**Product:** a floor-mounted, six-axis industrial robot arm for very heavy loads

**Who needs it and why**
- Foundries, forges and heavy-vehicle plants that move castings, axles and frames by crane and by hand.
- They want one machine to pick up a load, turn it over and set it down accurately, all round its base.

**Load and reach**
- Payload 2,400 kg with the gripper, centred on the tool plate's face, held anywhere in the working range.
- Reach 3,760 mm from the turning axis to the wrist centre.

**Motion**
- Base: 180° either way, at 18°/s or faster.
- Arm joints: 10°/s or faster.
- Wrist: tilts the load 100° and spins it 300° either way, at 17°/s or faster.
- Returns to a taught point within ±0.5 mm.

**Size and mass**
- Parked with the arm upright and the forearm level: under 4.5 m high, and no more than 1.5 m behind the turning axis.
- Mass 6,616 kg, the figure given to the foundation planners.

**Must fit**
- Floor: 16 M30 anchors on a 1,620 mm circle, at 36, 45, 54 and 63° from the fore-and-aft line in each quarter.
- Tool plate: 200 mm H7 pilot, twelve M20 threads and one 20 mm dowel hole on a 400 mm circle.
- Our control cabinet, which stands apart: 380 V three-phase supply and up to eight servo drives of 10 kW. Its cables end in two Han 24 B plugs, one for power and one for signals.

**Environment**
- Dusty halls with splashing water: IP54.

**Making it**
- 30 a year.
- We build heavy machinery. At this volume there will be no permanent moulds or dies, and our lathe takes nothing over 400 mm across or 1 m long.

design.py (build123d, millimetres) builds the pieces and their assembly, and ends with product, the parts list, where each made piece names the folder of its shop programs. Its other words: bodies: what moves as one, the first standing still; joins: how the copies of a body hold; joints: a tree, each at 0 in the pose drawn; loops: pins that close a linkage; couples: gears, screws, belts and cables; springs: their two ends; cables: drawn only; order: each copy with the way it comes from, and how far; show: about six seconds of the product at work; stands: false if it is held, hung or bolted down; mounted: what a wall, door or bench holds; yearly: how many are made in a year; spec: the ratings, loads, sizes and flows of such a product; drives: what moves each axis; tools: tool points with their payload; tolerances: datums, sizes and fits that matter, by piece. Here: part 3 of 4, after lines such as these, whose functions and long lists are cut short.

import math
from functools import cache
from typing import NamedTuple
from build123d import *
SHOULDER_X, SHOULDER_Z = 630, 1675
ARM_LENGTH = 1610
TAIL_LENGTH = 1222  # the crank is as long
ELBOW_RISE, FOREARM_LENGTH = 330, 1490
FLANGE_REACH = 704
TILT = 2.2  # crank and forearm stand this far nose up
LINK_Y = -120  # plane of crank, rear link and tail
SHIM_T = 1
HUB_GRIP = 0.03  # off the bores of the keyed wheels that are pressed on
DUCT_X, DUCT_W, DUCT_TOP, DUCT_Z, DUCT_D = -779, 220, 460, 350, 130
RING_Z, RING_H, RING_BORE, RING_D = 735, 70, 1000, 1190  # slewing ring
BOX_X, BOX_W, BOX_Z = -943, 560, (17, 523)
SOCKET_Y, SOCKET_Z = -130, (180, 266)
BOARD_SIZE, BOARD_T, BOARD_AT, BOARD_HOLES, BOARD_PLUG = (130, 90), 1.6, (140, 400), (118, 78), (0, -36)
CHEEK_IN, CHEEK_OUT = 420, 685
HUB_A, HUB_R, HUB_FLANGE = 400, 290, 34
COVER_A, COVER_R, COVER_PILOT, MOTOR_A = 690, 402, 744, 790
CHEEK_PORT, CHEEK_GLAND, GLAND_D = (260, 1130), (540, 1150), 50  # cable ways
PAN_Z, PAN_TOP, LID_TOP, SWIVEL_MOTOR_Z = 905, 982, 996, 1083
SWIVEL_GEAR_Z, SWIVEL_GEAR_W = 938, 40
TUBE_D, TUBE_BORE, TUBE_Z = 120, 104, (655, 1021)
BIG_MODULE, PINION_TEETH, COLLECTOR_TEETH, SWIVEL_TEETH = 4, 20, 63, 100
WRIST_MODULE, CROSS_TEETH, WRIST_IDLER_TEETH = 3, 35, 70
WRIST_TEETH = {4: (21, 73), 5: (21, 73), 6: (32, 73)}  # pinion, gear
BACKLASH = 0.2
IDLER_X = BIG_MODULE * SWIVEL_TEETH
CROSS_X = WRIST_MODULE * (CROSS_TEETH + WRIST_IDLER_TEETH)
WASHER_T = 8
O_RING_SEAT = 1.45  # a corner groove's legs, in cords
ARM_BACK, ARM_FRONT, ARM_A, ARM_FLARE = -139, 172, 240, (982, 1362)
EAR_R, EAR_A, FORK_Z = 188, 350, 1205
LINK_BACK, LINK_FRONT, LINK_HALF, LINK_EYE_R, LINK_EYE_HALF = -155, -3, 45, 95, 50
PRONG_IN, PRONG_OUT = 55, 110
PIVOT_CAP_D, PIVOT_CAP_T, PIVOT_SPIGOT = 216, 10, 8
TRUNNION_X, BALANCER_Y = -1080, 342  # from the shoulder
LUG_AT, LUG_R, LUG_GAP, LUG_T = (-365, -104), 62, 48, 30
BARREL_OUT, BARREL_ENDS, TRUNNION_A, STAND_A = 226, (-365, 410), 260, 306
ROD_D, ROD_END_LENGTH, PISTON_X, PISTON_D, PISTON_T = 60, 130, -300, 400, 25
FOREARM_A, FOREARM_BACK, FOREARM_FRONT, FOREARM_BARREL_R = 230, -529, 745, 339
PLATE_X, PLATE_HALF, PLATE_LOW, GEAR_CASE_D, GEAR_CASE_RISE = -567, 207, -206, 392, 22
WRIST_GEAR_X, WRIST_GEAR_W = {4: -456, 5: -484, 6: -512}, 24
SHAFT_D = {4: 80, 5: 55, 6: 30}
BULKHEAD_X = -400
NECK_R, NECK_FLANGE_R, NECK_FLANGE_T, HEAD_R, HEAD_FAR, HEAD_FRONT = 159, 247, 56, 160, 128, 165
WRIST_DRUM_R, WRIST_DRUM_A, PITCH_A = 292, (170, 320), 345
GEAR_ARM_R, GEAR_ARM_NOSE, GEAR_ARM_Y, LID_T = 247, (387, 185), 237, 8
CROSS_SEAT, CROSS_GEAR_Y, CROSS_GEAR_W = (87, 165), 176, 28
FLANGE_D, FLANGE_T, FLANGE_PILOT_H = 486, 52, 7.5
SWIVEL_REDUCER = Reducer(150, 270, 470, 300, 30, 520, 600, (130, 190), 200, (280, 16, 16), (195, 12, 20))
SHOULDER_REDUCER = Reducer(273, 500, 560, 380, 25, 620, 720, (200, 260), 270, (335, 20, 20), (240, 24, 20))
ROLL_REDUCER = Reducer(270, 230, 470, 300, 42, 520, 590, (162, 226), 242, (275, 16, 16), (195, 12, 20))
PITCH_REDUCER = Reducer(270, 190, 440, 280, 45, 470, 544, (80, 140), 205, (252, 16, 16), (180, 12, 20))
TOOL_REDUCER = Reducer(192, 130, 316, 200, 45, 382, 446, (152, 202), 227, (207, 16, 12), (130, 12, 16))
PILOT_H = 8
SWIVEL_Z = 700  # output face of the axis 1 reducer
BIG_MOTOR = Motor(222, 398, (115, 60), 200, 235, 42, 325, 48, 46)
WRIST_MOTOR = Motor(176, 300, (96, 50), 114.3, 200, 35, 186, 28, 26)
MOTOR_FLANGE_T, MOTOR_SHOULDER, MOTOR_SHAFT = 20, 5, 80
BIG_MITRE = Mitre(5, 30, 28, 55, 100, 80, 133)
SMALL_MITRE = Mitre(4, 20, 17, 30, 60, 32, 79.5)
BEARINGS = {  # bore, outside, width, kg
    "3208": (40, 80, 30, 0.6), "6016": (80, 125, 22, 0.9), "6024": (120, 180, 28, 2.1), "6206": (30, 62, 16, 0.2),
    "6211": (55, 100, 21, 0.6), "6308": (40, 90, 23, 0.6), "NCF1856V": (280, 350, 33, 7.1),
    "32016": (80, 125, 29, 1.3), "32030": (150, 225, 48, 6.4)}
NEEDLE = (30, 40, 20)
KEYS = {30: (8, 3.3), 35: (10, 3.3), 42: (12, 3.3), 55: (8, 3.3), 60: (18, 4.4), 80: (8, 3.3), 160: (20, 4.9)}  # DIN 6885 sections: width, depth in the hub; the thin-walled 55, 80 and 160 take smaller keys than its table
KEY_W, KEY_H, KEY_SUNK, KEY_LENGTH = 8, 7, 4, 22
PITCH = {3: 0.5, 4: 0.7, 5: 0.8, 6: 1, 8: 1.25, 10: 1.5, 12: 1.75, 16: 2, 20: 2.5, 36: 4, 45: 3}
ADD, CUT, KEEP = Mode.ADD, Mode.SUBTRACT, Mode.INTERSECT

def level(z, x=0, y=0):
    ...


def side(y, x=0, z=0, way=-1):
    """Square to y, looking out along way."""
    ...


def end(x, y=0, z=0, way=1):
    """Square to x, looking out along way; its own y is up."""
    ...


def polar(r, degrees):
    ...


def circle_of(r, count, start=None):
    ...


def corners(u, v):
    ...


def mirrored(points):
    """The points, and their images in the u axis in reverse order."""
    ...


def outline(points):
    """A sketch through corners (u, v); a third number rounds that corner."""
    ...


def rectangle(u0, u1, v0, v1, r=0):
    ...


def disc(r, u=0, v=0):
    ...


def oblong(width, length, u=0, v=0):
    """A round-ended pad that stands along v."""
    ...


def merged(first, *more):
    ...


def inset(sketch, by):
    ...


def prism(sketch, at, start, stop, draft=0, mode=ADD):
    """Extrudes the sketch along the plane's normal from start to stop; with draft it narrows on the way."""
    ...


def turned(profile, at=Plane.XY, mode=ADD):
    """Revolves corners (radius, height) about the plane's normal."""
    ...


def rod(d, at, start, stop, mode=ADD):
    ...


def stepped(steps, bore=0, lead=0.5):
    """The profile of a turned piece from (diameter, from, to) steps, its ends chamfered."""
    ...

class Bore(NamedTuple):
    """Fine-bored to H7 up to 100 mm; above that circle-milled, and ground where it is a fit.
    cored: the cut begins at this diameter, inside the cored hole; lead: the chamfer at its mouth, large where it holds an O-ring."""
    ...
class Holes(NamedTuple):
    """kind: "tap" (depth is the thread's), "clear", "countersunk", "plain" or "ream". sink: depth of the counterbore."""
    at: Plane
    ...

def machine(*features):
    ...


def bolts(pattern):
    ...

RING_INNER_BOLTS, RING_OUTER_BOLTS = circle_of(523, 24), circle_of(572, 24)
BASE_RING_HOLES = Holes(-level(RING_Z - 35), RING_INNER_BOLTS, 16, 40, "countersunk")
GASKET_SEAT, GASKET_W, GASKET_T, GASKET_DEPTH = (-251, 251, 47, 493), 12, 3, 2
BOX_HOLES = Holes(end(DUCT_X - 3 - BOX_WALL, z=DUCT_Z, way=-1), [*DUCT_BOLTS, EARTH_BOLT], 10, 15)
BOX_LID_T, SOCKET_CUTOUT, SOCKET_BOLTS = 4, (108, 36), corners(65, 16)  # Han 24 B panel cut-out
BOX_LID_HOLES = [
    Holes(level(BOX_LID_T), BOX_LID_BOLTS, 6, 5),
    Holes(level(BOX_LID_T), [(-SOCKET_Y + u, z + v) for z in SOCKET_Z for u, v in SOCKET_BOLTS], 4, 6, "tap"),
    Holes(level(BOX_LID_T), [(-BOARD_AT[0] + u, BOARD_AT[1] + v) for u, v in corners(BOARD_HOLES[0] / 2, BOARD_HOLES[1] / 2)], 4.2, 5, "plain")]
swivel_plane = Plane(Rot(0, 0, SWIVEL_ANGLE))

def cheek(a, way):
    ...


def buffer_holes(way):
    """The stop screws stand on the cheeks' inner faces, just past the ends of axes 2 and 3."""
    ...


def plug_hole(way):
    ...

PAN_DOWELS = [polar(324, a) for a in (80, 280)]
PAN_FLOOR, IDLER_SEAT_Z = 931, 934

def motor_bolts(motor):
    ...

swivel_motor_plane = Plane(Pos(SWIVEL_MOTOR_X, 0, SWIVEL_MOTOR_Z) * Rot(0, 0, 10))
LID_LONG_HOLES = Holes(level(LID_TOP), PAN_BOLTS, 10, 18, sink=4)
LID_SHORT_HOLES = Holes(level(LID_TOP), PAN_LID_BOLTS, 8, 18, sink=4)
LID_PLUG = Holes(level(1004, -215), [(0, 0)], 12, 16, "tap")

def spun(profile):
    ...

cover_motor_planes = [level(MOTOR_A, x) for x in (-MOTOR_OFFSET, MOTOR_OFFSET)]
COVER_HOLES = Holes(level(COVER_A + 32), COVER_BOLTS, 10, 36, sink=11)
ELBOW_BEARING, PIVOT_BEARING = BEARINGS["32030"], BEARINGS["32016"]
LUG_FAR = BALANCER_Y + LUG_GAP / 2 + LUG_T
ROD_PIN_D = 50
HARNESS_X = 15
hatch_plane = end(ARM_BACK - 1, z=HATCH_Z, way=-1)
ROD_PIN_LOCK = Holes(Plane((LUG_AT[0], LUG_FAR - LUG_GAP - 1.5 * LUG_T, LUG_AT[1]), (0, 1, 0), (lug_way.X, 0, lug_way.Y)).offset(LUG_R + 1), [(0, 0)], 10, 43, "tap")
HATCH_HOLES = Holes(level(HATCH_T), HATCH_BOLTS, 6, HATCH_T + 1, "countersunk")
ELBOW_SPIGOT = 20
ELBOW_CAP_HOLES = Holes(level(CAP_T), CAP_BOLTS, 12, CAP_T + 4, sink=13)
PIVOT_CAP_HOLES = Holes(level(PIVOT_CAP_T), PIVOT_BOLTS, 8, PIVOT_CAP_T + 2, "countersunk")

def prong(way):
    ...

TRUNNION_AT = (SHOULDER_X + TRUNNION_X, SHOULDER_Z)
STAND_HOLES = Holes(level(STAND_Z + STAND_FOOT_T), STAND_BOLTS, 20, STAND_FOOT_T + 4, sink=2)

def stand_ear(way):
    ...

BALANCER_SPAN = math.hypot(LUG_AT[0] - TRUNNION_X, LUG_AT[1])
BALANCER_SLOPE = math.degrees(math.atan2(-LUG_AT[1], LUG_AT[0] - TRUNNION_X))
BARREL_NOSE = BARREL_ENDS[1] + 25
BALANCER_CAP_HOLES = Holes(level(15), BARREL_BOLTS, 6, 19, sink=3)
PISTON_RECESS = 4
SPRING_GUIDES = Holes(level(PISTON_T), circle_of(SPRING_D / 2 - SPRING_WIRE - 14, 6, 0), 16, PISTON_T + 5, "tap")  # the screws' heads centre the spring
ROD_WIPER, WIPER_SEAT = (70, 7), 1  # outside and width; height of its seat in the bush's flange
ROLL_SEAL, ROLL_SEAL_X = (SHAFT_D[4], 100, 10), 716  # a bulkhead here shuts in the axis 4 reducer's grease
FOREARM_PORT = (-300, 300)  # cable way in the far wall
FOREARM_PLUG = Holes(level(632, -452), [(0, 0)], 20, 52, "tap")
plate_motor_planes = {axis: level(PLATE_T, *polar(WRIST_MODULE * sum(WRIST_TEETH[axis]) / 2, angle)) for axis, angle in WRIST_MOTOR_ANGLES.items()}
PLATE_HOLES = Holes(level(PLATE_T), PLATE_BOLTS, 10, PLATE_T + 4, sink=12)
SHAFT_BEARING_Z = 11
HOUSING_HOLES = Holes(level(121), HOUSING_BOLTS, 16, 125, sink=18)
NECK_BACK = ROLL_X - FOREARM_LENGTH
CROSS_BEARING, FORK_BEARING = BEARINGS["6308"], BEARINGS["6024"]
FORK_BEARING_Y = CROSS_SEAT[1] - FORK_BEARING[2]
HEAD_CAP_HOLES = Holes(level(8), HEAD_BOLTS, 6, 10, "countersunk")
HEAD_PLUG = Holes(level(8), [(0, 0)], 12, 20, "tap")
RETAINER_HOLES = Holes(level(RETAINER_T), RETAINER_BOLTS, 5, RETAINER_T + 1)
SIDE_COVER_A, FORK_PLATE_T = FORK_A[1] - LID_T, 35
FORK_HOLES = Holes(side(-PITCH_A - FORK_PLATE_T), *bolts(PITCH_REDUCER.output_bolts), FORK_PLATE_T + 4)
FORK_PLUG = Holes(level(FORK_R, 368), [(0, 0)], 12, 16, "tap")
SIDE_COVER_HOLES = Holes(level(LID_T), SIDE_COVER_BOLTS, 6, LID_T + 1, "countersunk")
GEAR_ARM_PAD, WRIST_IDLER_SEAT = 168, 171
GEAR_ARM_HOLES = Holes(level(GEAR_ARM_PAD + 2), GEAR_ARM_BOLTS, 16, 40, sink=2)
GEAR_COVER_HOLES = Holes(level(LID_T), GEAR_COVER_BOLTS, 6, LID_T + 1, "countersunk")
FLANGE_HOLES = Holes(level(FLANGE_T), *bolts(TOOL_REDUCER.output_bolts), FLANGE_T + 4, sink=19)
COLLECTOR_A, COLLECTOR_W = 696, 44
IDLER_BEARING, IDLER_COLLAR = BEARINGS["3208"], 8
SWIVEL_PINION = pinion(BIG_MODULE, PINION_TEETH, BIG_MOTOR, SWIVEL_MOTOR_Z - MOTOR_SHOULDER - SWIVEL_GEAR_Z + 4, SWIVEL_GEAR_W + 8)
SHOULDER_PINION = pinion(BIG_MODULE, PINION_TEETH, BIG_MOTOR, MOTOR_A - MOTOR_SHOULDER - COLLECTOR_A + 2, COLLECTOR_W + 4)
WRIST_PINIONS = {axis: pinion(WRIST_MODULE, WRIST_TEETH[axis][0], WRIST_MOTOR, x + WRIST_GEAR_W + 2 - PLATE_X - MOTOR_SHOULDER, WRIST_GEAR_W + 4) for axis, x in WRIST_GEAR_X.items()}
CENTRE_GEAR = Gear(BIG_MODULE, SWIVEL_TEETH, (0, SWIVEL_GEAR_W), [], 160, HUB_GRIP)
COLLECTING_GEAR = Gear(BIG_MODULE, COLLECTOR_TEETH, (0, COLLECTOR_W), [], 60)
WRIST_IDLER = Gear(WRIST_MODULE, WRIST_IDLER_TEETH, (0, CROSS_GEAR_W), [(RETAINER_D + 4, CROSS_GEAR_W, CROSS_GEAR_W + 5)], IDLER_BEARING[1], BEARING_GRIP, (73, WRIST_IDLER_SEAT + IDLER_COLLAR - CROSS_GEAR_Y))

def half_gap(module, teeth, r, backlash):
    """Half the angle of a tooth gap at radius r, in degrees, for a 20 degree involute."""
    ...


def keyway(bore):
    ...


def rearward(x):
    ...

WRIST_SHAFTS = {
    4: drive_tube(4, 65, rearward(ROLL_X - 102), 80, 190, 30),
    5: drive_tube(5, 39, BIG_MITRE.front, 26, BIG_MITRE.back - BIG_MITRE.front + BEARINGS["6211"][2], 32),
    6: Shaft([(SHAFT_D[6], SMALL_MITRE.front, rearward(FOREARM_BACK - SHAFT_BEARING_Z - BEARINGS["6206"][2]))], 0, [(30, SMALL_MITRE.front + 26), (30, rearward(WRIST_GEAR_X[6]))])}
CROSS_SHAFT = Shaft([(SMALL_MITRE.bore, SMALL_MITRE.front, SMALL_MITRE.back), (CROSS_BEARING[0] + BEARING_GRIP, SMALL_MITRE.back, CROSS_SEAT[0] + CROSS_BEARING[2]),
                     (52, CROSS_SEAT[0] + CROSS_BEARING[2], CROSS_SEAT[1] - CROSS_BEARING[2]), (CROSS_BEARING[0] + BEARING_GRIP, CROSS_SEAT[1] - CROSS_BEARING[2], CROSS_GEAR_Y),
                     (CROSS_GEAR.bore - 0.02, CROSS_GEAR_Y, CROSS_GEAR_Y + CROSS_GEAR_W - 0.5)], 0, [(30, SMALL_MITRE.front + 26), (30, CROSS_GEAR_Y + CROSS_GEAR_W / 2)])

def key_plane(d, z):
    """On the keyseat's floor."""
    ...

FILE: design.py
# ======== Bought units
def fitted_key(d, z0, z1):
    width, depth = KEYS[d]
    prism(rectangle(0, d / 2 + depth - 0.3, 0.01 - width / 2, width / 2 - 0.01), Plane.XY, z0, z1)


def rotor_steps(motor, play):
    return [(motor.shaft + 12 + play, -MOTOR_SHOULDER - play, 50), (round(0.58 * motor.side) + play, 50 - play, motor.length - 90 + play), (40 + play, motor.length - 90, motor.length + 20 + play)]


def plug_tips(motor):
    """Where the power cable and the encoder cable end."""
    return (motor.side / 2 + 50, 0, motor.plug_z), (motor.cap[0] / 2 + 62, 0, motor.length + motor.cap[1] / 2)


def motor_case(motor):
    half, bolt = motor.side / 2, polar(motor.circle / 2, 45)[0]
    power, encoder = plug_tips(motor)
    with BuildPart() as case:
        prism(rectangle(-half, half, -half, half, 12), Plane.XY, 0, MOTOR_FLANGE_T)
        rod(motor.pilot, Plane.XY, -4, 0)
        with BuildSketch(Plane.XY.offset(MOTOR_FLANGE_T)):
            Rectangle(motor.side, motor.side)
            if motor is WRIST_MOTOR:
                with PolarLocations(motor.circle / 2 + 20, 4, 45):
                    Rectangle(62, 120, mode=CUT)
            else:  # corners cleared for the screws, and cooling grooves
                with GridLocations(2 * bolt + 32, 2 * bolt + 32, 2, 2):
                    RectangleRounded(58, 58, 14, mode=CUT)
                with PolarLocations(half, 4):
                    with Locations(*((0, v) for v in (-56, -42, 42, 56))):
                        Rectangle(8, 6, mode=CUT)
        extrude(amount=motor.length - MOTOR_FLANGE_T)
        turned([(0, motor.length), (motor.cap[0] / 2, motor.length), (motor.cap[0] / 2, motor.length + motor.cap[1], 4), (0, motor.length + motor.cap[1])])
        for (x, _, z), size, foot in ((power, 44, half), (encoder, 34, motor.cap[0] / 2)):
            prism(rectangle(-size / 2, size / 2, -size / 2, size / 2, 3), end(0, z=z), foot - 6, foot + 22)
            rod(size - 8, end(0, z=z), foot, x)
        machine(Holes(level(MOTOR_FLANGE_T), motor_bolts(motor), 12, MOTOR_FLANGE_T))
        for d, z0, z1 in rotor_steps(motor, 0.2):
            rod(d, Plane.XY, z0, z1, CUT)
    return case.part


MOTOR_END_HOLE = Holes(-level(-MOTOR_SHAFT), [(0, 0)], 12, 30, "tap")


def motor_rotor(motor):
    with BuildPart() as rotor:
        turned(stepped([(motor.shaft - 0.02, -MOTOR_SHAFT, -MOTOR_SHOULDER), *rotor_steps(motor, 0)]))
        fitted_key(motor.shaft, 6 - MOTOR_SHAFT, -MOTOR_SHOULDER - 6)
        machine(MOTOR_END_HOLE)
    return rotor.part


def case_holes(reducer):
    low, high = reducer.flange_z
    at = -level(low) if reducer in (PITCH_REDUCER, TOOL_REDUCER) else level(high)
    grip = {12: 37, 16: 43, 20: 60}[reducer.case_bolts[2]]
    return Holes(at, *bolts(reducer.case_bolts), high - low, sink=high - low - grip)


def output_holes(reducer):
    """The wrist's small reducers are tapped; the others are bolted through from the input side."""
    if reducer in (PITCH_REDUCER, TOOL_REDUCER):
        return Holes(-level(0), *bolts(reducer.output_bolts), 36, "tap")
    grip = 170 if reducer is SHOULDER_REDUCER else 130
    return Holes(level(reducer.length), *bolts(reducer.output_bolts), reducer.length, sink=reducer.length - grip)


TOOL_OUTPUT_X = FLANGE_REACH - FLANGE_T
INPUTS = {  # journal, its inner end, its shoulder; the seat and its length; the hollow
    SWIVEL_REDUCER: (180, 110, SWIVEL_GEAR_Z - SWIVEL_Z, CENTRE_GEAR.bore, SWIVEL_GEAR_W, 126),
    SHOULDER_REDUCER: (76, 150, COLLECTOR_A - HUB_A, COLLECTING_GEAR.bore, COLLECTOR_W - 0.5, 0),
    ROLL_REDUCER: (110, 100, 250, 0, 0, SHAFT_D[4]),
    PITCH_REDUCER: (70, 120, PITCH_A - BIG_MITRE.back, BIG_MITRE.bore, BIG_MITRE.back - BIG_MITRE.front, 0),
    TOOL_REDUCER: (48, 150, TOOL_OUTPUT_X - CROSS_X - SMALL_MITRE.back, SMALL_MITRE.bore, SMALL_MITRE.back - SMALL_MITRE.front, 0)}
COLLECTOR_END_HOLE = Holes(level(COLLECTOR_A - HUB_A + COLLECTOR_W - 0.5), [(0, 0)], 12, 30, "tap")


def reducer_case(reducer):
    with BuildPart() as case:
        low, high = reducer.flange_z
        turned(stepped([(reducer.body, reducer.nose, low), (reducer.flange, low, high), (reducer.body, high, reducer.length)], reducer.output + 0.2, 1.5))
        machine(case_holes(reducer))
    return case.part


def reducer_carrier(reducer):
    journal, inner, _, _, _, hollow = INPUTS[reducer]
    room = reducer.output_bolts[0] - 20
    spur = (room - journal / 2) / 2 - 1
    with BuildPart() as carrier:
        turned(stepped([(reducer.output, 0, reducer.length)], lead=1.5))
        machine(Bore(-level(0), reducer.pilot, PILOT_H + 1))
        rod(2 * room, level(reducer.length), -18, 0, CUT)
        for x, y in circle_of(room - spur - 1, 3):  # the spur gears of the three crankshafts, and the crank bores
            rod(2 * spur, level(reducer.length, x, y), -18, -2)
            rod(spur, level(PILOT_H, x, y), 0, 16, CUT)
        rod(journal + 0.2, Plane.XY, inner - 0.1, reducer.length, CUT)
        rod(journal + 16.2, Plane.XY, inner - 0.1, inner + 12.1, CUT)
        if hollow:
            rod(hollow + 4, Plane.XY, 0, inner, CUT)
        machine(output_holes(reducer))
    return carrier.part


def reducer_input(reducer):
    journal, inner, shoulder, seat, length, hollow = INPUTS[reducer]
    fit = -0.02 if reducer is SHOULDER_REDUCER else 0
    with BuildPart() as shaft:
        if seat:
            fitted_key(seat, shoulder + 3, shoulder + length - 3)
        turned(stepped([(journal + 16, inner, inner + 12), (journal, inner + 12, shoulder), *([(seat + fit, shoulder, shoulder + length)] if seat else [])]))
        if hollow:
            rod(hollow - (0 if seat else HUB_GRIP), Plane.XY, inner, shoulder + length, CUT)
        if not seat:
            prism(keyway(hollow), Plane.XY, inner + 4, shoulder, mode=CUT)
        if reducer is SHOULDER_REDUCER:
            machine(COLLECTOR_END_HOLE)
    return shaft.part


def mitre_gear(mitre):
    r, m, lean = mitre.module * mitre.teeth / 2, mitre.module, math.sqrt(0.5)
    inner = 1 - mitre.face * lean / r
    tip, heel = (r + m * lean, r - m * lean), (r - 1.7 * m * lean, r + 1.7 * m * lean)
    toe = (heel[0] * inner, heel[1] * inner)
    hub, bore = mitre.hub / 2, (mitre.bore - HUB_GRIP) / 2
    virtual = r / lean
    flank = [(s * m, (virtual + s * m) * math.radians(half_gap(m, mitre.teeth / lean, virtual + s * m, 2 * BACKLASH))) for s in (-1.25, -0.5, 0, 0.5, 1.2)]
    section = [Vector(r + s * lean, t, r - s * lean) for s, t in mirrored(flank)]
    gap = Solid.make_loft([Wire.make_polygon([p * k for p in section]) for k in (0.9 * inner, 1.1)], ruled=True)
    with BuildPart() as gear:
        turned([tip, heel, (hub, 2 * heel[1] - r + heel[0] - hub - 4), (hub, mitre.back - 3), (bore + 8, mitre.back - 3), (bore + 8, mitre.back), (bore, mitre.back), (bore, mitre.front), (toe[0] - 2, mitre.front), toe, (tip[0] * inner, tip[1] * inner)])
        with PolarLocations(0, mitre.teeth):
            add(gap, mode=CUT)
        prism(keyway(mitre.bore), Plane.XY, mitre.front - 1, mitre.back, mode=CUT)
    return gear.part


def bearing_ring(name, inner):
    """Stands on z = 0. A taper bearing's cone has its wide face there."""
    bore, outside, width, _ = BEARINGS[name]
    r, depth = bore / 2, (outside - bore) / 2
    if name.startswith("320"):
        race = [(r + 0.55 * depth, 0), (r + 0.3 * depth, width)]
    else:
        race = [(r + 0.32 * depth, 0), (r + 0.32 * depth, 0.3 * width), (r + 0.2 * depth, 0.5 * width), (r + 0.32 * depth, 0.7 * width), (r + 0.32 * depth, width)]
    if inner:
        return spun([(r + 0.5, 0), *race, (r + 0.5, width), (r, width - 0.5), (r, 0.5)])
    land, rim = r + 0.7 * depth, outside / 2
    cage = [(u + 0.1, min(max(z, 1), width - 1)) for u, z in race]
    return spun([(rim, 0.5), (rim - 0.5, 0), (land, 0), (land, 1), *cage, (land, width - 1), (land, width), (rim - 0.5, width), (rim, width - 0.5)])


RING_STEP = 6
RING_TAPS = Holes(-level(0), RING_INNER_BOLTS, 16, 34, "tap")
RING_HOLES = Holes(-level(RING_STEP), RING_OUTER_BOLTS, 16, RING_H - RING_STEP, sink=19)


def slewing_ring(inner):
    middle, top = (RING_BORE + RING_D) / 4, RING_H - RING_STEP
    r = middle + (-0.05 if inner else 0.05)
    race = [(r, RING_H / 2 - 9), (r + 9, RING_H / 2), (r, RING_H / 2 + 9)]
    with BuildPart() as ring:
        if inner:
            turned([(RING_BORE / 2 + 1, 0), (r, 0), *race, (r, top), (RING_BORE / 2, top), (RING_BORE / 2, 1)])
        else:
            turned([(RING_D / 2, RING_STEP), (r, RING_STEP), *race, (r, RING_H), (RING_D / 2 - 1, RING_H), (RING_D / 2, RING_H - 1)])
        machine(RING_TAPS if inner else RING_HOLES)
    return ring.part


def lip_seal(bore, outside, width):
    # Its rubber rim is drawn as pressed into the bore; free, it is 0.3 to 0.5 larger
    r, rim = bore / 2, outside / 2
    return spun([(rim, 0), (rim, width), (r + 1.5, width), (r + 1.5, width - 3), (r - 0.25, 0.3 * width), (r + 1.5, 0.15 * width), (r + 3, 0.15 * width), (r + 3.5, width - 3), (rim - 3, width - 3), (rim - 3, 0)])


def o_ring(bore, cord):
    with BuildPart() as ring:
        Torus((bore + cord) / 2, cord / 2)
    return ring.part


def make_needle_bearing():
    return spun(stepped([(NEEDLE[1], 0, NEEDLE[2])], NEEDLE[0] + 0.04))


def make_key():
    with BuildPart() as key:
        prism(oblong(KEY_W, KEY_LENGTH), Plane.XY, 0, KEY_H)
    return key.part


def rod_end(inner):
    """Its pin lies along y, its shank points to -x."""
    with BuildPart() as piece:
        if inner:
            turned([(ROD_PIN_D / 2, -LUG_GAP / 2), (30, -LUG_GAP / 2), (30, -19), (36, 0), (30, 19), (30, LUG_GAP / 2), (ROD_PIN_D / 2, LUG_GAP / 2)], side(0))
        else:
            rod(112, side(0), -18, 18)
            turned([(0, -ROD_END_LENGTH - 55), (21.5, -ROD_END_LENGTH - 55), (22.5, -ROD_END_LENGTH - 54), (22.5, -ROD_END_LENGTH), (28, -ROD_END_LENGTH), (28, -96), (17, -72), (17, -45), (0, -45)], Plane.YZ)
            turned([(0, -19), (30.05, -19), (36.05, 0), (30.05, 19), (0, 19)], side(0), CUT)
    return piece.part


BUFFER_D, BUFFER_BORE, BUFFER_H = 70, 52.5, 36


def make_buffer():
    return spun(stepped([(BUFFER_D, 0, BUFFER_H)], BUFFER_BORE, 2))


def shim(bore, bearing):
    return spun([(bore / 2, 0), (bearing[1] / 2 - 0.2, 0), (bearing[1] / 2 - 0.2, SHIM_T), (bore / 2, SHIM_T)])


def grommet(hole, bundle):
    """Its flange stands on the wall."""
    with BuildPart() as piece:
        turned(stepped([(hole + 2, -20, 0), (hole + 12, 0, 3)], lead=1))
        for cable in bundle:
            rod(cable.d, level(0, cable.u, cable.v), -20, 3, CUT)
    return piece.part


def make_box_gasket():
    edge = inset(rectangle(*GASKET_SEAT, 11), 1)
    with BuildPart() as gasket:
        extrude(edge - rectangle(*(size + GASKET_W * way + way for size, way in zip(GASKET_SEAT, (1, -1, 1, -1))), 8), GASKET_T, dir=(0, 0, 1))
    return gasket.part


EARTH_LUG_T, EARTH_LUG_END = 1.5, (32, 0, 4)


def make_earth_lug():
    with BuildPart() as lug:
        prism(merged(disc(9), rectangle(0, 22, -3, 3)), Plane.XY, 0, EARTH_LUG_T)
        rod(7.5, end(0, z=EARTH_LUG_END[2]), 18, EARTH_LUG_END[0])
        rod(10.5, Plane.XY, 0, EARTH_LUG_T, CUT)
    return lug.part


SOCKET_GASKET_T, SOCKET_GASKET_SET = 1.5, 1.2


def make_socket():
    with BuildPart() as socket:
        prism(rectangle(-70, 70, -21.5, 21.5, 4), Plane.XY, 0, 4)
        prism(rectangle(-60, 60, -21.5, 21.5, 4), Plane.XY, 4, 36)
        prism(rectangle(-56, 56, -17.5, 17.5, 2), Plane.XY, 20, 36, mode=CUT)
        prism(rectangle(-52, 52, -17, 17, 3), Plane.XY, -14, 0)
        machine(Holes(level(4), SOCKET_BOLTS, 4, 4))
    return socket.part


def make_socket_gasket():
    with BuildPart() as gasket:
        prism(rectangle(-70, 70, -21.5, 21.5, 4), Plane.XY, 0, SOCKET_GASKET_T)
        prism(rectangle(-52.5, 52.5, -17.5, 17.5, 3), Plane.XY, 0, SOCKET_GASKET_T, mode=CUT)
        machine(Holes(level(SOCKET_GASKET_T), SOCKET_BOLTS, 4, SOCKET_GASKET_T, "plain"))
    return gasket.part


SCREW_HEADS = {3: (5.5, 2.5), 4: (7, 3), 5: (8.5, 4), 6: (10, 5), 8: (13, 6), 10: (16, 8), 12: (18, 10), 16: (24, 14), 20: (30, 17), 36: (54, 27)}  # ISO 4762: head, key


@cache
def screw(name):
    """A socket screw by its catalogue name: cap head, countersunk, or a set screw."""
    standard, size = name.split()
    d, length = (int(n) for n in size[1:].split("x"))
    head, key = SCREW_HEADS[d]
    tip = [(0, -length), (d / 2 - 0.6, -length), (d / 2, 0.6 - length)]
    top, profile = {"ISO4762": (d, [(d / 2, 0), (head / 2, 0), (head / 2, 0.9 * d), (head / 2 - 0.1 * d, d), (0, d)]),
                    "ISO10642": (0, [(d / 2, -0.62 * d), (1.12 * d, 0), (0, 0)]),
                    "ISO4026": (0, [(d / 2, 0), (0, 0)])}[standard]
    with BuildPart() as piece:
        turned(tip + profile)
        prism(outline(circle_of((key if top else 0.6 * d) / math.sqrt(3), 6)), Plane.XY, top - 0.45 * d, top, mode=CUT)
    return piece.part


STANDOFF_H = 12


def make_standoff():
    """Blind, so that no hole passes the lid."""
    return spun([(0, 0), (2.1, 0), (2.1, STANDOFF_H), (1.5, STANDOFF_H), (1.5, 3), (0, 3)])


def make_dowel():
    return spun(stepped([(10, 0, 24)]))


# ======== Places
here = Location()
swivel_at = swivel_plane.location
arm_at = Pos(SHOULDER_X, 0, SHOULDER_Z)
crank_at = arm_at * Rot(0, -TILT, 0)
link_at = Pos((crank_at * Pos(-TAIL_LENGTH, LINK_Y, 0)).position)
forearm_at = arm_at * Pos(0, 0, ARM_LENGTH) * Rot(0, -TILT, 0)
wrist_at = forearm_at * Pos(FOREARM_LENGTH, 0, ELBOW_RISE)

balancer_at = Pos(TRUNNION_AT[0], BALANCER_Y, SHOULDER_Z) * Rot(0, BALANCER_SLOPE, 0)
over = Rot(180, 0, 0)
WAYS = (-1, 1)  # near side, far side


def at(frame, plane):
    return frame * plane.location


def up(place, z):
    return place * Pos(0, 0, z)


def way_of(place, direction=(0, 0, 1)):
    return (place * Pos(direction)).position - place.position


def meshed(place, teeth, mate, mate_teeth):
    """The place turned about its z until its teeth fall into the mate's gaps."""
    def bearing_of(a, b):
        toward = way_of(b) if abs(way_of(a).dot(way_of(b))) < 0.5 else b.position - a.position
        return math.degrees(math.atan2(toward.dot(way_of(a, (0, 1, 0))), toward.dot(way_of(a, (1, 0, 0)))))

    return place * Rot(0, 0, (bearing_of(place, mate) - (180 - mate_teeth * bearing_of(mate, place)) / teeth) % (360 / teeth))


def phased(place, like):
    """The place turned about its z as the other is."""
    return Plane(place.position, way_of(like, (1, 0, 0)), way_of(place)).location


def on(body, *places):
    return [(body, place) for place in places]


def in_holes(frame, holes):
    return [frame * seat for seat in holes.seats()]


def in_corner(place, cord):
    return up(place, -0.29 * O_RING_SEAT * cord)


# Axis 1
ring_at, box_lid_at = Pos(0, 0, RING_Z), end(BOX_X, way=-1).location
sockets_at = [box_lid_at * Pos(-SOCKET_Y, z, BOX_LID_T + SOCKET_GASKET_SET) for z in SOCKET_Z]
board_at = box_lid_at * Pos(-BOARD_AT[0], BOARD_AT[1], BOX_LID_T - STANDOFF_H) * over
swivel_reducer_at = Pos(0, 0, SWIVEL_Z)
centre_gear_at = up(swivel_at, SWIVEL_GEAR_Z)
swivel_idler_at = meshed(centre_gear_at * Pos(IDLER_X, 0), SWIVEL_TEETH, centre_gear_at, SWIVEL_TEETH)
swivel_pin_at = at(swivel_at, level(IDLER_SEAT_Z, IDLER_X))
swivel_motor_at = at(swivel_at, swivel_motor_plane)
swivel_rotor_at = meshed(swivel_motor_at, PINION_TEETH, swivel_idler_at, SWIVEL_TEETH)

# Axes 3 (near) and 2 (far)
cheeks_at = [cheek(0, way).location for way in WAYS]
carriers_at = [at(crank_at, side(-HUB_A)), at(arm_at, side(HUB_A, way=1))]
collectors_at = [up(place, COLLECTOR_A) for place in cheeks_at]
shoulder_motors_at = [at(place, plane) * Rot(0, 0, 90 * way) for place, way in zip(cheeks_at, WAYS) for plane in cover_motor_planes]
shoulder_rotors_at = [meshed(place, PINION_TEETH, collectors_at[k // 2], COLLECTOR_TEETH) for k, place in enumerate(shoulder_motors_at)]
SHOULDER_ROTORS = ["axis 3 motor A", "axis 3 motor B", "axis 2 motor A", "axis 2 motor B"]
ears_at = [at(arm_at, side(way * EAR_A, z=ARM_LENGTH, way=way)) for way in WAYS]
pivots_at = [*(at(frame, prong(way)) for frame in (crank_at, forearm_at) for way in WAYS), *(stand_ear(way).location for way in WAYS)]
PIVOT_HOUSINGS, PIVOT_PINS = ["crank"] * 2 + ["forearm"] * 2 + ["turntable"] * 2, ["rear link"] * 4 + ["balancer"] * 2
pivot_rings_at = [up(place, -PIVOT_SPIGOT - PIVOT_BEARING[2]) for place in pivots_at]
balancer_cap_at = at(balancer_at, end(BARREL_ENDS[0], way=-1))
piston_at = at(balancer_at, end(PISTON_X - PISTON_T))

# Axes 4, 5 and 6
plate_at = at(forearm_at, end(FOREARM_BACK, z=ELBOW_RISE, way=-1))
housing_at = at(forearm_at, end(FOREARM_FRONT, z=ELBOW_RISE))
shafts_at = at(wrist_at, end(0, way=-1))
wrist_gears_at = {axis: up(shafts_at, rearward(x)) for axis, x in WRIST_GEAR_X.items()}
wrist_motors_at = {axis: at(plate_at, plane) * Rot(0, 0, 180 * (axis == 5)) for axis, plane in plate_motor_planes.items()}
wrist_rotors_at = {axis: meshed(place, WRIST_TEETH[axis][0], shafts_at, WRIST_TEETH[axis][1]) for axis, place in wrist_motors_at.items()}
roll_at, pitch_at, tool_at = up(shafts_at, -NECK_BACK), at(wrist_at, side(-PITCH_A, way=1)), at(wrist_at, end(TOOL_OUTPUT_X, way=-1))
near_at, far_at = at(wrist_at, side(0)), at(wrist_at, side(0, way=1))
pitch_mitre_at = meshed(near_at, BIG_MITRE.teeth, shafts_at, BIG_MITRE.teeth)
first_cross_at = meshed(far_at, SMALL_MITRE.teeth, shafts_at, SMALL_MITRE.teeth)
wrist_idler_at = meshed(far_at * Pos(CROSS_X / 2, 0, CROSS_GEAR_Y), WRIST_IDLER_TEETH, first_cross_at, CROSS_TEETH)
second_cross_at = meshed(far_at * Pos(CROSS_X, 0), CROSS_TEETH, wrist_idler_at, WRIST_IDLER_TEETH)
tool_mitre_at = meshed(at(wrist_at, end(CROSS_X)), SMALL_MITRE.teeth, second_cross_at, SMALL_MITRE.teeth)
CROSSES = {"first cross shaft": first_cross_at, "second cross shaft": second_cross_at}
wrist_pin_at = far_at * Pos(CROSS_X / 2, 0, WRIST_IDLER_SEAT)
flange_at, head_cap_at = at(wrist_at, end(TOOL_OUTPUT_X)), at(wrist_at, end(HEAD_FRONT))
side_cover_at, gear_cover_at = up(near_at, SIDE_COVER_A), up(far_at, GEAR_ARM_Y)
retainers = [("wrist neck", up(far_at, CROSS_SEAT[1])), ("wrist fork", far_at * Pos(CROSS_X, 0, CROSS_SEAT[1])), ("wrist idler", up(wrist_idler_at, WRIST_IDLER.ends[1]))]
IDLER_STACK = IDLER_COLLAR + IDLER_BEARING[2]
PINIONS = [("axis 1 motor", swivel_rotor_at, SWIVEL_PINION), *((body, place, SHOULDER_PINION) for body, place in zip(SHOULDER_ROTORS, shoulder_rotors_at)),
           *((f"axis {axis} motor", place, WRIST_PINIONS[axis]) for axis, place in wrist_rotors_at.items())]
pinion_ends = [(body, up(place, gear.ends[0] - MOTOR_SHOULDER) * over) for body, place, gear in PINIONS]
pinion_screws = [(body, up(place, WASHER_T)) for body, place in pinion_ends]
cross_ends = [(body, up(place, CROSS_GEAR_Y + CROSS_GEAR_W)) for body, place in CROSSES.items()]


# Harness: stations of a body, a point and a heading
def frames(route, across):
    """A plane at each station, square to the bundle, that carries across along without twist."""
    planes, across = [], Vector(across)
    for _, point, heading in route:
        heading = Vector(heading).normalized()
        across = (across - heading * across.dot(heading)).normalized()
        planes.append(Plane(point, across, heading))
    return planes


def station(body, frame, point, heading):
    return body, (frame * Pos(point)).position, way_of(frame, heading)


UP, DOWN, NEAR, FAR, FRONT, BACK = (0, 0, 1), (0, 0, -1), (0, -1, 0), (0, 1, 0), (1, 0, 0), (-1, 0, 0)
TRUNK = [("base", (DUCT_X - 12, 0, DUCT_Z), FRONT), ("base", (DUCT_X + 30, 0, DUCT_Z), FRONT), ("base", (-230, 0, DUCT_Z), FRONT), ("base", (-67, 0, DUCT_Z + 67), (1, 0, 1)),
         ("base", (0, 0, DUCT_Z + 230), UP), ("turntable", (0, 0, TUBE_Z[1] + 20), UP)]
HARNESS_Y, HUB_ENTRY = 70, 235
WRIST_BRANCH = [
    ("turntable", (110, 25, 1170), (1, 0.3, 0.35)),
    *(station("turntable", arm_at, (x, HARNESS_Y, z), (-x, 0, -z)) for x, z in (polar(r, HUB_ENTRY) for r in (400, 130))),
    *(station("lower arm", arm_at, (HARNESS_X, y, z), UP) for y, z in ((HARNESS_Y, 170), (0, 900), (0, FORK_Z - 30), (0, ARM_LENGTH - 170))),
    station("forearm", forearm_at, (0, 0, 110), UP),
    station("forearm", forearm_at, (-150, 30, 205), (-1, 0.25, 0.25)),
    *(station("forearm", forearm_at, (FOREARM_PORT[0], y, FOREARM_PORT[1]), FAR) for y in (170, 240)),
    station("forearm", forearm_at, (FOREARM_PORT[0] - 110, 350, ELBOW_RISE), BACK)]
CHEEK_BRANCHES = {way: [("turntable", point, heading) for point, heading in (
    ((100, way * 90, CHEEK_PORT[1]), (1, way * 1.2, 0)),
    *(((x, way * a, z), (0, way, 0)) for (x, z), a in ((CHEEK_PORT, CHEEK_IN - 20), (CHEEK_PORT, CHEEK_IN + 25), (CHEEK_GLAND, CHEEK_OUT - 25), (CHEEK_GLAND, CHEEK_OUT + 20))))] for way in WAYS}
trunk_at, wrist_branch_at = ([plane.location for plane in frames(route, FAR)] for route in (TRUNK, WRIST_BRANCH))
cheek_branches_at = [[plane.location for plane in frames(route, UP)] for route in CHEEK_BRANCHES.values()]
backward = Rot(0, 180, 0)
*box_seats, earth_at = BOX_HOLES.seats()


def bearing(name, inner, outer, places):
    """Both rings of a bearing; inner and outer list the bodies that carry them."""
    return {f"{name} inner ring": list(zip(inner, places)), f"{name} outer ring": list(zip(outer, places))}


def motor_screws(motor, places):
    return [seat for place in places for seat in in_holes(place, Holes(level(MOTOR_FLANGE_T), motor_bolts(motor), 12, 0))]


PLACES = {  # for each copy of a piece: the body that carries it, and its place
    "Base": on("base", here),
    "Connector box": on("base", here),
    "Box lid": on("base", box_lid_at),
    "Box gasket": on("base", up(box_lid_at, -GASKET_DEPTH)),
    "Earth lug": on("base", earth_at),
    "Trunk grommet": on("base", up(trunk_at[0], 1) * backward) + on("turntable", up(trunk_at[-1], -12)),
    "Cheek grommet": on("turntable", *(place for places in cheek_branches_at for place in (up(places[1], 20) * backward, up(places[4], -20)))),
    "Arm grommet": on("lower arm", up(wrist_branch_at[5], 30)) + on("forearm", up(wrist_branch_at[10], -12)),
    "Power socket": on("base", sockets_at[0]),
    "Signal socket": on("base", sockets_at[1]),
    "Socket gasket": on("base", *(up(place, -SOCKET_GASKET_SET) for place in sockets_at)),
    "Standoff": on("base", *(place * over for place in in_holes(box_lid_at, BOX_LID_HOLES[2]))),
    "Battery board": on("base", board_at),
    "Tube seal": on("base", Pos(0, 0, SWIVEL_Z + PILOT_H - 12)),
    **bearing("Slewing bearing", ["base"], ["turntable"], [ring_at]),
    "Turntable": on("turntable", here),
    "Axis 1 reducer case": on("turntable", swivel_reducer_at),
    "Axis 1 reducer output": on("base", swivel_reducer_at),
    "Axis 1 reducer input": on("axis 1 input", swivel_reducer_at * swivel_at),
    "Gear pan": on("turntable", swivel_at),
    "Gear lid": on("turntable", swivel_at),
    "Dowel": on("turntable", *(swivel_at * Pos(x, y, PAN_TOP - 12) for x, y in PAN_DOWELS)),
    "Cable tube": on("turntable", here),
    "Centre gear": on("axis 1 input", centre_gear_at),
    "Swivel idler": on("axis 1 idler", up(swivel_idler_at, SWIVEL_GEAR_W) * over),
    "Idler pin": on("turntable", swivel_pin_at) + on("wrist fork", wrist_pin_at),
    **bearing("Idler bearing", ["turntable", "wrist fork"], ["axis 1 idler", "wrist idler"], [up(swivel_pin_at, IDLER_COLLAR), up(wrist_pin_at, IDLER_COLLAR)]),
    "Servo motor": on("turntable", swivel_motor_at, *shoulder_motors_at),
    "Servo motor rotor": [(body, place) for body, place, _ in PINIONS[:5]],
    "Swivel pinion": on("axis 1 motor", up(swivel_rotor_at, -MOTOR_SHOULDER)),
    "Shoulder pinion": [(body, up(place, -MOTOR_SHOULDER)) for body, place, _ in PINIONS[1:5]],
    "End washer": pinion_ends + on("turntable", up(swivel_pin_at, IDLER_STACK)) + on("wrist fork", up(wrist_pin_at, IDLER_STACK)) + cross_ends,
    "Shoulder reducer case": on("turntable", *(up(place, HUB_A) for place in cheeks_at)),
    "Shoulder reducer output": list(zip(["crank", "lower arm"], carriers_at)),
    "Shoulder reducer input": [(f"axis {axis} input", up(place, HUB_A)) for axis, place in zip((3, 2), cheeks_at)],
    "Collecting gear": [(f"axis {axis} input", place) for axis, place in zip((3, 2), collectors_at)],
    "Gear washer": [(f"axis {axis} input", up(place, COLLECTOR_W)) for axis, place in zip((3, 2), collectors_at)],
    "Shoulder cover": on("turntable", *cheeks_at),
    "Shoulder O-ring": on("turntable", *(in_corner(up(place, COVER_A), 5) for place in cheeks_at)),
    "Stop buffer": on("turntable", *(seat for way in WAYS for seat in buffer_holes(way).seats())),
    "Grease plug": on("turntable", *(seat for way in WAYS for seat in plug_hole(way).seats())) + on("forearm", *in_holes(forearm_at, FOREARM_PLUG)),
    "Fill plug": on("turntable", *in_holes(swivel_at, LID_PLUG)) + on("wrist neck", *in_holes(head_cap_at, HEAD_PLUG)) + on("wrist fork", *in_holes(wrist_at, FORK_PLUG)),
    "Lower arm": on("lower arm", arm_at),
    "Arm hatch": on("lower arm", at(arm_at, hatch_plane)),
    "Crank": on("crank", crank_at),
    **bearing("Crank bearing", ["crank"], ["lower arm"], [at(arm_at, side(-ARM_A, way=1))]),
    "Balancer stand": on("turntable", here),
    "Balancer barrel": on("balancer", balancer_at),
    "Balancer cap": on("balancer", balancer_cap_at),
    "Trunnion": on("balancer", *(at(balancer_at, side(way * TRUNNION_A, way=way)) for way in WAYS)),
    "Guide bush": on("balancer", at(balancer_at, end(BARREL_NOSE))),
    "Rod wiper": on("balancer", at(balancer_at, end(BARREL_NOSE + WIPER_SEAT))),
    "Balancer spring": on("balancer", at(balancer_at, end(PISTON_X))),
    "Spring plate": on("balancer rod", piston_at),
    "Balancer rod": on("balancer rod", at(balancer_at, end(PISTON_X - PISTON_RECESS))),
    "Rod end": on("balancer rod", balancer_at * Pos(BALANCER_SPAN, 0)),
    "Rod end ball": on("lower arm", balancer_at * Pos(BALANCER_SPAN, 0)),
    "Rod pin": on("lower arm", at(arm_at, side(LUG_FAR - LUG_GAP - 2 * LUG_T, *LUG_AT))),
    "Rear link": on("rear link", link_at),
    "Link pin": on("rear link", *(at(link_at, side(0, z=z)) for z in (0, ARM_LENGTH))),
    "Link spacer": on("rear link", *(up(place, LINK_EYE_HALF - PRONG_OUT) for place in pivots_at[:4])),
    "Link seal": [(body, up(place, PRONG_IN + 2 - PRONG_OUT)) for body, place in zip(PIVOT_HOUSINGS, pivots_at[:4])],
    **bearing("Pivot bearing", PIVOT_PINS, PIVOT_HOUSINGS, pivot_rings_at),
    "Pivot shim": [(body, up(place, -PIVOT_SPIGOT)) for body, place in zip(PIVOT_HOUSINGS, pivots_at)],
    "Pivot cap": list(zip(PIVOT_HOUSINGS, pivots_at))[2:4],
    "Dark pivot cap": [pair for k, pair in enumerate(zip(PIVOT_HOUSINGS, pivots_at)) if k not in (2, 3)],
    "Elbow pin": on("forearm", *(up(place, FOREARM_A - EAR_A) for place in ears_at)),
    "Elbow seal": on("lower arm", *(up(place, -93) for place in ears_at)),
    **bearing("Elbow bearing", ["forearm"] * 2, ["lower arm"] * 2, [up(place, -ELBOW_SPIGOT - ELBOW_BEARING[2]) for place in ears_at]),
    "Elbow shim": on("lower arm", *(up(place, -ELBOW_SPIGOT) for place in ears_at)),
    "Elbow cap": on("lower arm", *ears_at),
    "Forearm": on("forearm", forearm_at),
    "Motor plate": on("forearm", plate_at),
    "Plate O-ring": on("forearm", in_corner(plate_at * Pos(0, GEAR_CASE_RISE), 3)),
    "Wrist motor": on("forearm", *wrist_motors_at.values()),
    "Wrist motor rotor": [(body, place) for body, place, _ in PINIONS[5:]],
    **{f"Axis {axis} pinion": on(f"axis {axis} motor", up(place, -MOTOR_SHOULDER)) for axis, place in wrist_rotors_at.items()},
    **{f"Axis {axis} gear": on(f"axis {axis} shaft", place) for axis, place in wrist_gears_at.items()},
    "Axis 4 tube": on("axis 4 shaft", shafts_at),
    "Axis 5 tube": on("axis 5 shaft", shafts_at),
    "Axis 6 shaft": on("axis 6 shaft", shafts_at),
    "Steady bush": on("axis 6 shaft", up(shafts_at, round(WRIST_SHAFTS[5].steps[-1][2] / 2))),
    "Axis 4 tube seal": on("forearm", at(forearm_at, end(ROLL_SEAL_X - ROLL_SEAL[2], z=ELBOW_RISE))),
    "Key": [*((f"axis {axis} shaft", at(shafts_at, key_plane(*key))) for axis, shaft in WRIST_SHAFTS.items() for key in shaft.keys),
            *((body, at(place, key_plane(*key))) for body, place in CROSSES.items() for key in CROSS_SHAFT.keys)],
    **bearing("Axis 4 tube bearing", ["axis 4 shaft"], ["forearm"], [up(shafts_at, rearward(BULKHEAD_X) - BEARINGS["6016"][2])]),
    **bearing("Axis 5 tube bearing", ["axis 5 shaft"], ["wrist neck"], [up(shafts_at, BIG_MITRE.back)]),
    **bearing("Axis 6 shaft bearing", ["axis 6 shaft"], ["forearm"], [up(plate_at, SHAFT_BEARING_Z)]),
    "Needle bearing": on("axis 5 shaft", up(shafts_at, BIG_MITRE.front), up(shafts_at, WRIST_SHAFTS[5].steps[-1][2] - NEEDLE[2])),
    "Axis 4 housing": on("forearm", housing_at),
    "Housing O-ring": on("forearm", in_corner(housing_at * over, 3)),
    "Axis 4 reducer case": on("forearm", roll_at),
    "Axis 4 reducer output": on("wrist neck", roll_at),
    "Axis 4 reducer input": on("axis 4 shaft", roll_at),
    "Wrist neck": on("wrist neck", wrist_at),
    "Head cap": on("wrist neck", head_cap_at),
    "Head O-ring": on("wrist neck", in_corner(head_cap_at, 3)),
    "Large mitre gear": on("axis 5 mitre", shafts_at) + on("axis 5 input", pitch_mitre_at),
    "Small mitre gear": on("axis 6 mitre", shafts_at) + list(CROSSES.items()) + on("axis 6 input", tool_mitre_at),
    "Axis 5 reducer case": on("wrist neck", pitch_at),
    "Axis 5 reducer output": on("wrist fork", pitch_at),
    "Axis 5 reducer input": on("axis 5 input", phased(pitch_at, pitch_mitre_at)),
    "Fork seal": on("wrist neck", up(near_at, WRIST_DRUM_A[1] - 18)),
    "Wrist fork": on("wrist fork", wrist_at),
    "Side cover": on("wrist fork", side_cover_at),
    "Gear arm": on("wrist fork", far_at),
    "Gear cover": on("wrist fork", gear_cover_at),
    **bearing("Fork bearing", ["wrist neck"], ["wrist fork"], [up(far_at, FORK_BEARING_Y)]),
    "Cross shaft": list(CROSSES.items()),
    **bearing("Cross bearing", [body for body in CROSSES for _ in WAYS], ["wrist neck"] * 2 + ["wrist fork"] * 2,
              [up(place, y) for place in CROSSES.values() for y in (CROSS_SEAT[0], CROSS_SEAT[1] - CROSS_BEARING[2])]),
    "Cross gear": [(body, up(place, CROSS_GEAR_Y)) for body, place in zip(("first cross gear", "second cross shaft"), CROSSES.values())],
    "Wrist idler": on("wrist idler", wrist_idler_at),
    "Bearing retainer": retainers,
    "Axis 6 reducer case": on("wrist fork", tool_at),
    "Axis 6 reducer output": on("tool flange", tool_at),
    "Axis 6 reducer input": on("axis 6 input", phased(tool_at, tool_mitre_at)),
    "Tool flange": on("tool flange", flange_at)}

RED, GREY, DARK, BLACK = "#c3151a paint", "#a9adb1 paint", "#47484a paint", "blackened steel"
SCREWS = {  # catalogue name, finish, copies
    "Box screw": ("ISO4762 M10x25", BLACK, on("base", *box_seats)),
    "Earth screw": ("ISO4762 M10x25", "zinc steel", on("base", up(earth_at, EARTH_LUG_T))),
    "Box lid screw": ("ISO4762 M6x16", RED, on("base", *in_holes(box_lid_at, BOX_LID_HOLES[0]))),
    "Socket screw": ("ISO4762 M4x10", "zinc steel", on("base", *(place * Pos(u, v, 4) for place in sockets_at for u, v in SOCKET_BOLTS))),
    "Board screw": ("ISO4762 M3x8", "zinc steel", on("base", *(board_at * Pos(u, v, BOARD_T) for u, v in corners(BOARD_HOLES[0] / 2, BOARD_HOLES[1] / 2)))),
    "Inner ring screw": ("ISO10642 M16x60", BLACK, on("base", *BASE_RING_HOLES.seats())),
    "Outer ring screw": ("ISO4762 M16x70", BLACK, on("turntable", *in_holes(ring_at, RING_HOLES))),
    "Axis 1 case screw": ("ISO4762 M16x70", BLACK, on("turntable", *in_holes(swivel_reducer_at, case_holes(SWIVEL_REDUCER)))),
    "Axis 1 output screw": ("ISO4762 M20x160", BLACK, on("base", *in_holes(swivel_reducer_at, output_holes(SWIVEL_REDUCER)))),
    "Gear housing screw": ("ISO4762 M10x110", RED, on("turntable", *in_holes(swivel_at, LID_LONG_HOLES))),
    "Gear lid screw": ("ISO4762 M8x25", RED, on("turntable", *in_holes(swivel_at, LID_SHORT_HOLES))),
    "Idler screw, thread lock": ("ISO4762 M12x75", BLACK, on("turntable", up(swivel_pin_at, IDLER_STACK + WASHER_T)) + on("wrist fork", up(wrist_pin_at, IDLER_STACK + WASHER_T))),
    "Motor screw": ("ISO4762 M12x40", DARK, on("turntable", *motor_screws(BIG_MOTOR, [swivel_motor_at, *shoulder_motors_at])) + on("forearm", *motor_screws(WRIST_MOTOR, wrist_motors_at.values()))),
    "Swivel pinion screw, thread lock": ("ISO4762 M12x100", BLACK, pinion_screws[:1]),
    "Shoulder pinion screw, thread lock": ("ISO4762 M12x45", BLACK, pinion_screws[1:5]),
    "Axis 4 pinion screw, thread lock": ("ISO4762 M12x90", BLACK, pinion_screws[5:6]),
    "Axis 5 pinion screw, thread lock": ("ISO4762 M12x60", BLACK, pinion_screws[6:7]),
    "Gear screw, thread lock": ("ISO4762 M12x30", BLACK, [(body, up(place, WASHER_T)) for body, place in PLACES["Gear washer"] + cross_ends] + pinion_screws[7:]),
    "Shoulder case screw": ("ISO4762 M20x90", BLACK, [("turntable", seat) for _, place in PLACES["Shoulder reducer case"] for seat in in_holes(place, case_holes(SHOULDER_REDUCER))]),
    "Shoulder output screw": ("ISO4762 M20x200", BLACK, [(body, seat) for body, place in PLACES["Shoulder reducer output"] for seat in in_holes(place, output_holes(SHOULDER_REDUCER))]),
    "Shoulder cover screw": ("ISO4762 M10x40", GREY, on("turntable", *(seat for place in cheeks_at for seat in in_holes(place, COVER_HOLES)))),
    "Stop screw": ("ISO4762 M36x55", BLACK, PLACES["Stop buffer"]),
    "Stand screw": ("ISO4762 M20x60", GREY, on("turntable", *STAND_HOLES.seats())),
    "Balancer cap screw": ("ISO4762 M6x25", DARK, on("balancer", *in_holes(balancer_cap_at, BALANCER_CAP_HOLES))),
    "Spring plate screw, thread lock": ("ISO4762 M20x50", BLACK, on("balancer rod", piston_at * over)),
    "Spring guide screw, thread lock": ("ISO4762 M16x20", BLACK, on("balancer rod", *in_holes(piston_at, SPRING_GUIDES))),
    "Rod pin screw, thread lock": ("ISO4026 M10x35", BLACK, on("lower arm", up(in_holes(arm_at, ROD_PIN_LOCK)[0], ROD_PIN_D / 2 + 35 - LUG_R - 1))),
    "Pivot cap screw": ("ISO10642 M8x25", RED, [(body, seat) for body, place in PLACES["Pivot cap"] for seat in in_holes(place, PIVOT_CAP_HOLES)]),
    "Dark cap screw": ("ISO10642 M8x25", DARK, [(body, seat) for body, place in PLACES["Dark pivot cap"] for seat in in_holes(place, PIVOT_CAP_HOLES)]),
    "Elbow cap screw": ("ISO4762 M12x35", RED, on("lower arm", *(seat for place in ears_at for seat in in_holes(place, ELBOW_CAP_HOLES)))),
    "Hatch screw": ("ISO10642 M6x20", RED, on("lower arm", *in_holes(at(arm_at, hatch_plane), HATCH_HOLES))),
    "Motor plate screw": ("ISO4762 M10x40", RED, on("forearm", *in_holes(plate_at, PLATE_HOLES))),
    "Housing screw": ("ISO4762 M16x130", RED, on("forearm", *in_holes(housing_at, HOUSING_HOLES))),
    "Axis 4 case screw": ("ISO4762 M16x70", BLACK, on("forearm", *in_holes(roll_at, case_holes(ROLL_REDUCER)))),
    "Axis 4 output screw": ("ISO4762 M20x160", BLACK, on("wrist neck", *in_holes(roll_at, output_holes(ROLL_REDUCER)))),
    "Head cap screw": ("ISO10642 M6x20", RED, on("wrist neck", *in_holes(head_cap_at, HEAD_CAP_HOLES))),
    "Axis 5 case screw": ("ISO4762 M16x70", BLACK, on("wrist neck", *in_holes(pitch_at, case_holes(PITCH_REDUCER)))),
    "Fork screw": ("ISO4762 M20x65", BLACK, on("wrist fork", *in_holes(wrist_at, FORK_HOLES))),
    "Retainer screw, thread lock": ("ISO4762 M5x12", BLACK, [(body, seat) for body, place in retainers for seat in in_holes(place, RETAINER_HOLES)]),
    "Gear arm screw": ("ISO4762 M16x60", BLACK, on("wrist fork", *in_holes(far_at, GEAR_ARM_HOLES))),
    "Wrist cover screw": ("ISO10642 M6x20", RED, on("wrist fork", *in_holes(side_cover_at, SIDE_COVER_HOLES), *in_holes(gear_cover_at, GEAR_COVER_HOLES))),
    "Axis 6 case screw": ("ISO4762 M12x60", RED, on("wrist fork", *in_holes(tool_at, case_holes(TOOL_REDUCER)))),
    "Flange screw": ("ISO4762 M16x60", BLACK, on("tool flange", *in_holes(flange_at, FLANGE_HOLES)))}
PLACES |= {name: copies for name, (_, _, copies) in SCREWS.items()}


def placed(name, piece=None):
    piece = piece or screw(SCREWS[name][0])
    return [place * piece for _, place in PLACES[name]]


# ======== Parts list
def made(material, finish, folder=None):
    return {"material": material, "finish": finish, "folder": folder}


def bought(name, kg, finish="steel", **more):
    return {"bought": name, "grams": round(1000 * kg), "finish": finish, **more}


def both_rings(piece, kind, size):
    bore, outside, width, kg = BEARINGS[size]
    return {f"{piece} {ring} ring": bought(f"{kind} {size}, {bore} x {outside} x {width}", share * kg) for ring, share in (("inner", 0.35), ("outer", 0.65))}


def reducer_parts(piece, reducer, rating, finish):
    name = f"two-stage cycloidal reducer {reducer.flange} mm, {reducer.ratio}:1, {rating} N m at start and stop, twice that in an emergency stop, with main bearing and lip seal"
    taps = output_holes(reducer)
    return {f"{piece} reducer case": bought(name, 0.34 * reducer.kg, finish),
            f"{piece} reducer output": bought(name, 0.648 * reducer.kg, finish, threads=taps.threads() if taps.kind == "tap" else []),
            f"{piece} reducer input": bought(name, (0.012 if reducer is SHOULDER_REDUCER else 0.05 if reducer is SWIVEL_REDUCER else 0.016) * reducer.kg, threads=COLLECTOR_END_HOLE.threads() if reducer is SHOULDER_REDUCER else [])}


def motor_parts(piece, motor, rating, brake):
    name = f"AC servo motor 400 V, {rating}, {motor.newton_metres} N m rated, {3 * motor.newton_metres} N m peak, with 24 V holding brake {brake} N m, PTC thermal protector and multi-turn absolute encoder"
    return {piece: bought(name, 0.75 * motor.kg, DARK), f"{piece} rotor": bought(name, 0.25 * motor.kg, threads=MOTOR_END_HOLE.threads())}


def seal(size, kg, finish="black rubber"):
    return bought(f"radial shaft seal {size} NBR", kg, finish, material="rubber NBR")


def stud(d, start, stop):
    return [{"male": True, "d": d, "pitch": PITCH[d], "from": start, "to": stop}]


IRON, ALLOY, GEAR_STEEL, PIN_STEEL, PLATE_ALLOY = "ductile iron", "aluminium A356", "case-hardening steel 16MnCr5", "alloy steel 42CrMo4", "aluminium 6061-T6"
SLEWING_RING, ROD_END = f"sealed crossed-roller slewing ring bearing {RING_BORE} x {RING_D} x {RING_H}", "rod end SA 50 with spherical plain bearing and two spacers, M45 x 3 shank"
PIECES = {
    **{name: made(IRON, RED) for name in ("Base", "Lower arm", "Rear link", "Forearm", "Axis 4 housing", "Wrist neck", "Wrist fork", "Gear arm")},
    **{name: made(IRON, GREY) for name in ("Turntable", "Balancer stand")},
    **{name: made(IRON, DARK) for name in ("Crank", "Balancer barrel")},
    **{name: made(ALLOY, RED) for name in ("Connector box", "Gear pan", "Gear lid", "Elbow cap", "Motor plate")},
    "Shoulder cover": made(ALLOY, GREY),
    "Balancer cap": made(ALLOY, DARK),
    **{name: made("mild steel S235", RED) for name in ("Box lid", "Arm hatch")},
    "Bearing retainer": made("mild steel S235", "steel"),
    **{name: made(PLATE_ALLOY, RED) for name in ("Side cover", "Gear cover", "Head cap")},
    "Pivot cap": made("steel C45", RED),
    "Dark pivot cap": made("steel C45", DARK, "pivot_cap"),
    "Tool flange": made(PIN_STEEL, DARK),
    **{name: made(GEAR_STEEL, "steel") for name in ("Centre gear", "Swivel idler", "Swivel pinion", "Shoulder pinion", "Collecting gear", "Cross gear", "Wrist idler",
                                                    *(f"Axis {axis} {wheel}" for axis in SHAFT_D for wheel in ("pinion", "gear")))},
    **{name: made(PIN_STEEL, "steel") for name in ("Elbow pin", "Link pin", "Trunnion", "Rod pin", "Idler pin", "Cross shaft", "Axis 4 tube", "Axis 5 tube")},
    **{name: made("steel C45", "steel") for name in ("Link spacer", "End washer", "Gear washer", "Cable tube")},
    **{name: made("hardened shaft steel", "steel") for name in ("Axis 6 shaft", "Balancer rod")},
    "Spring plate": made("structural steel S355", "steel"),
    "Balancer spring": made("spring steel", "steel"),
    **{name: made("phosphor bronze", "bronze") for name in ("Guide bush", "Steady bush")},
    "Battery board": made("FR4", "green"),
    **motor_parts("Servo motor", BIG_MOTOR, "10 kW at 2000 rpm, 3000 rpm at most", 72),
    **motor_parts("Wrist motor", WRIST_MOTOR, "8.8 kW at 3000 rpm", 42),
    **reducer_parts("Axis 1", SWIVEL_REDUCER, 30000, BLACK),
    **reducer_parts("Shoulder", SHOULDER_REDUCER, 66000, BLACK),
    **reducer_parts("Axis 4", ROLL_REDUCER, 24000, RED),
    **reducer_parts("Axis 5", PITCH_REDUCER, 22000, BLACK),
    **reducer_parts("Axis 6", TOOL_REDUCER, 10000, RED),
    "Slewing bearing inner ring": bought(SLEWING_RING, 76, threads=RING_TAPS.threads()),
    "Slewing bearing outer ring": bought(SLEWING_RING, 80),
    **both_rings("Idler bearing", "double-row angular contact ball bearing", "3208"),
    **both_rings("Crank bearing", "greased and shielded full-complement cylindrical roller bearing, C3,", "NCF1856V"),
    **both_rings("Pivot bearing", "tapered roller bearing", "32016"),
    **both_rings("Elbow bearing", "tapered roller bearing", "32030"),
    **{ring: part for piece, size in (("Axis 4 tube bearing", "6016"), ("Axis 5 tube bearing", "6211"), ("Axis 6 shaft bearing", "6206"), ("Fork bearing", "6024"), ("Cross bearing", "6308"))
       for ring, part in both_rings(piece, "sealed ball bearing", size).items()},
    "Needle bearing": bought("needle roller bearing NK 30/20, 30 x 40 x 20", 0.07),
    "Large mitre gear": bought("hardened mitre bevel gear, module 5, 30 teeth, bore 55 P7 with keyway", 3.4, material=GEAR_STEEL),
    "Small mitre gear": bought("hardened mitre bevel gear, module 4, 20 teeth, bore 30 P7 with keyway", 0.8, material=GEAR_STEEL),
    "Key": bought(f"parallel key DIN 6885 A {KEY_W} x {KEY_H} x {KEY_LENGTH}", 0.009),
    "Rod end": bought(ROD_END, 3.4, threads=stud(45, (-ROD_END_LENGTH, 0, 0), (-ROD_END_LENGTH - 55, 0, 0))),  # set in thread lock
    "Rod end ball": bought(ROD_END, 0.5),
    "Stop buffer": bought(f"polyurethane buffer sleeve 90 Shore A, {BUFFER_BORE} x {BUFFER_D} x {BUFFER_H}", 0.07, "black rubber", material="TPU"),
    "Pivot shim": bought("shim ring DIN 988 100 x 125, 0.5 to 1.5 thick, picked for the bearings' preload", 0.035),
    "Elbow shim": bought("laminated shim ring 200 x 225, peeled to the bearings' preload", 0.06),
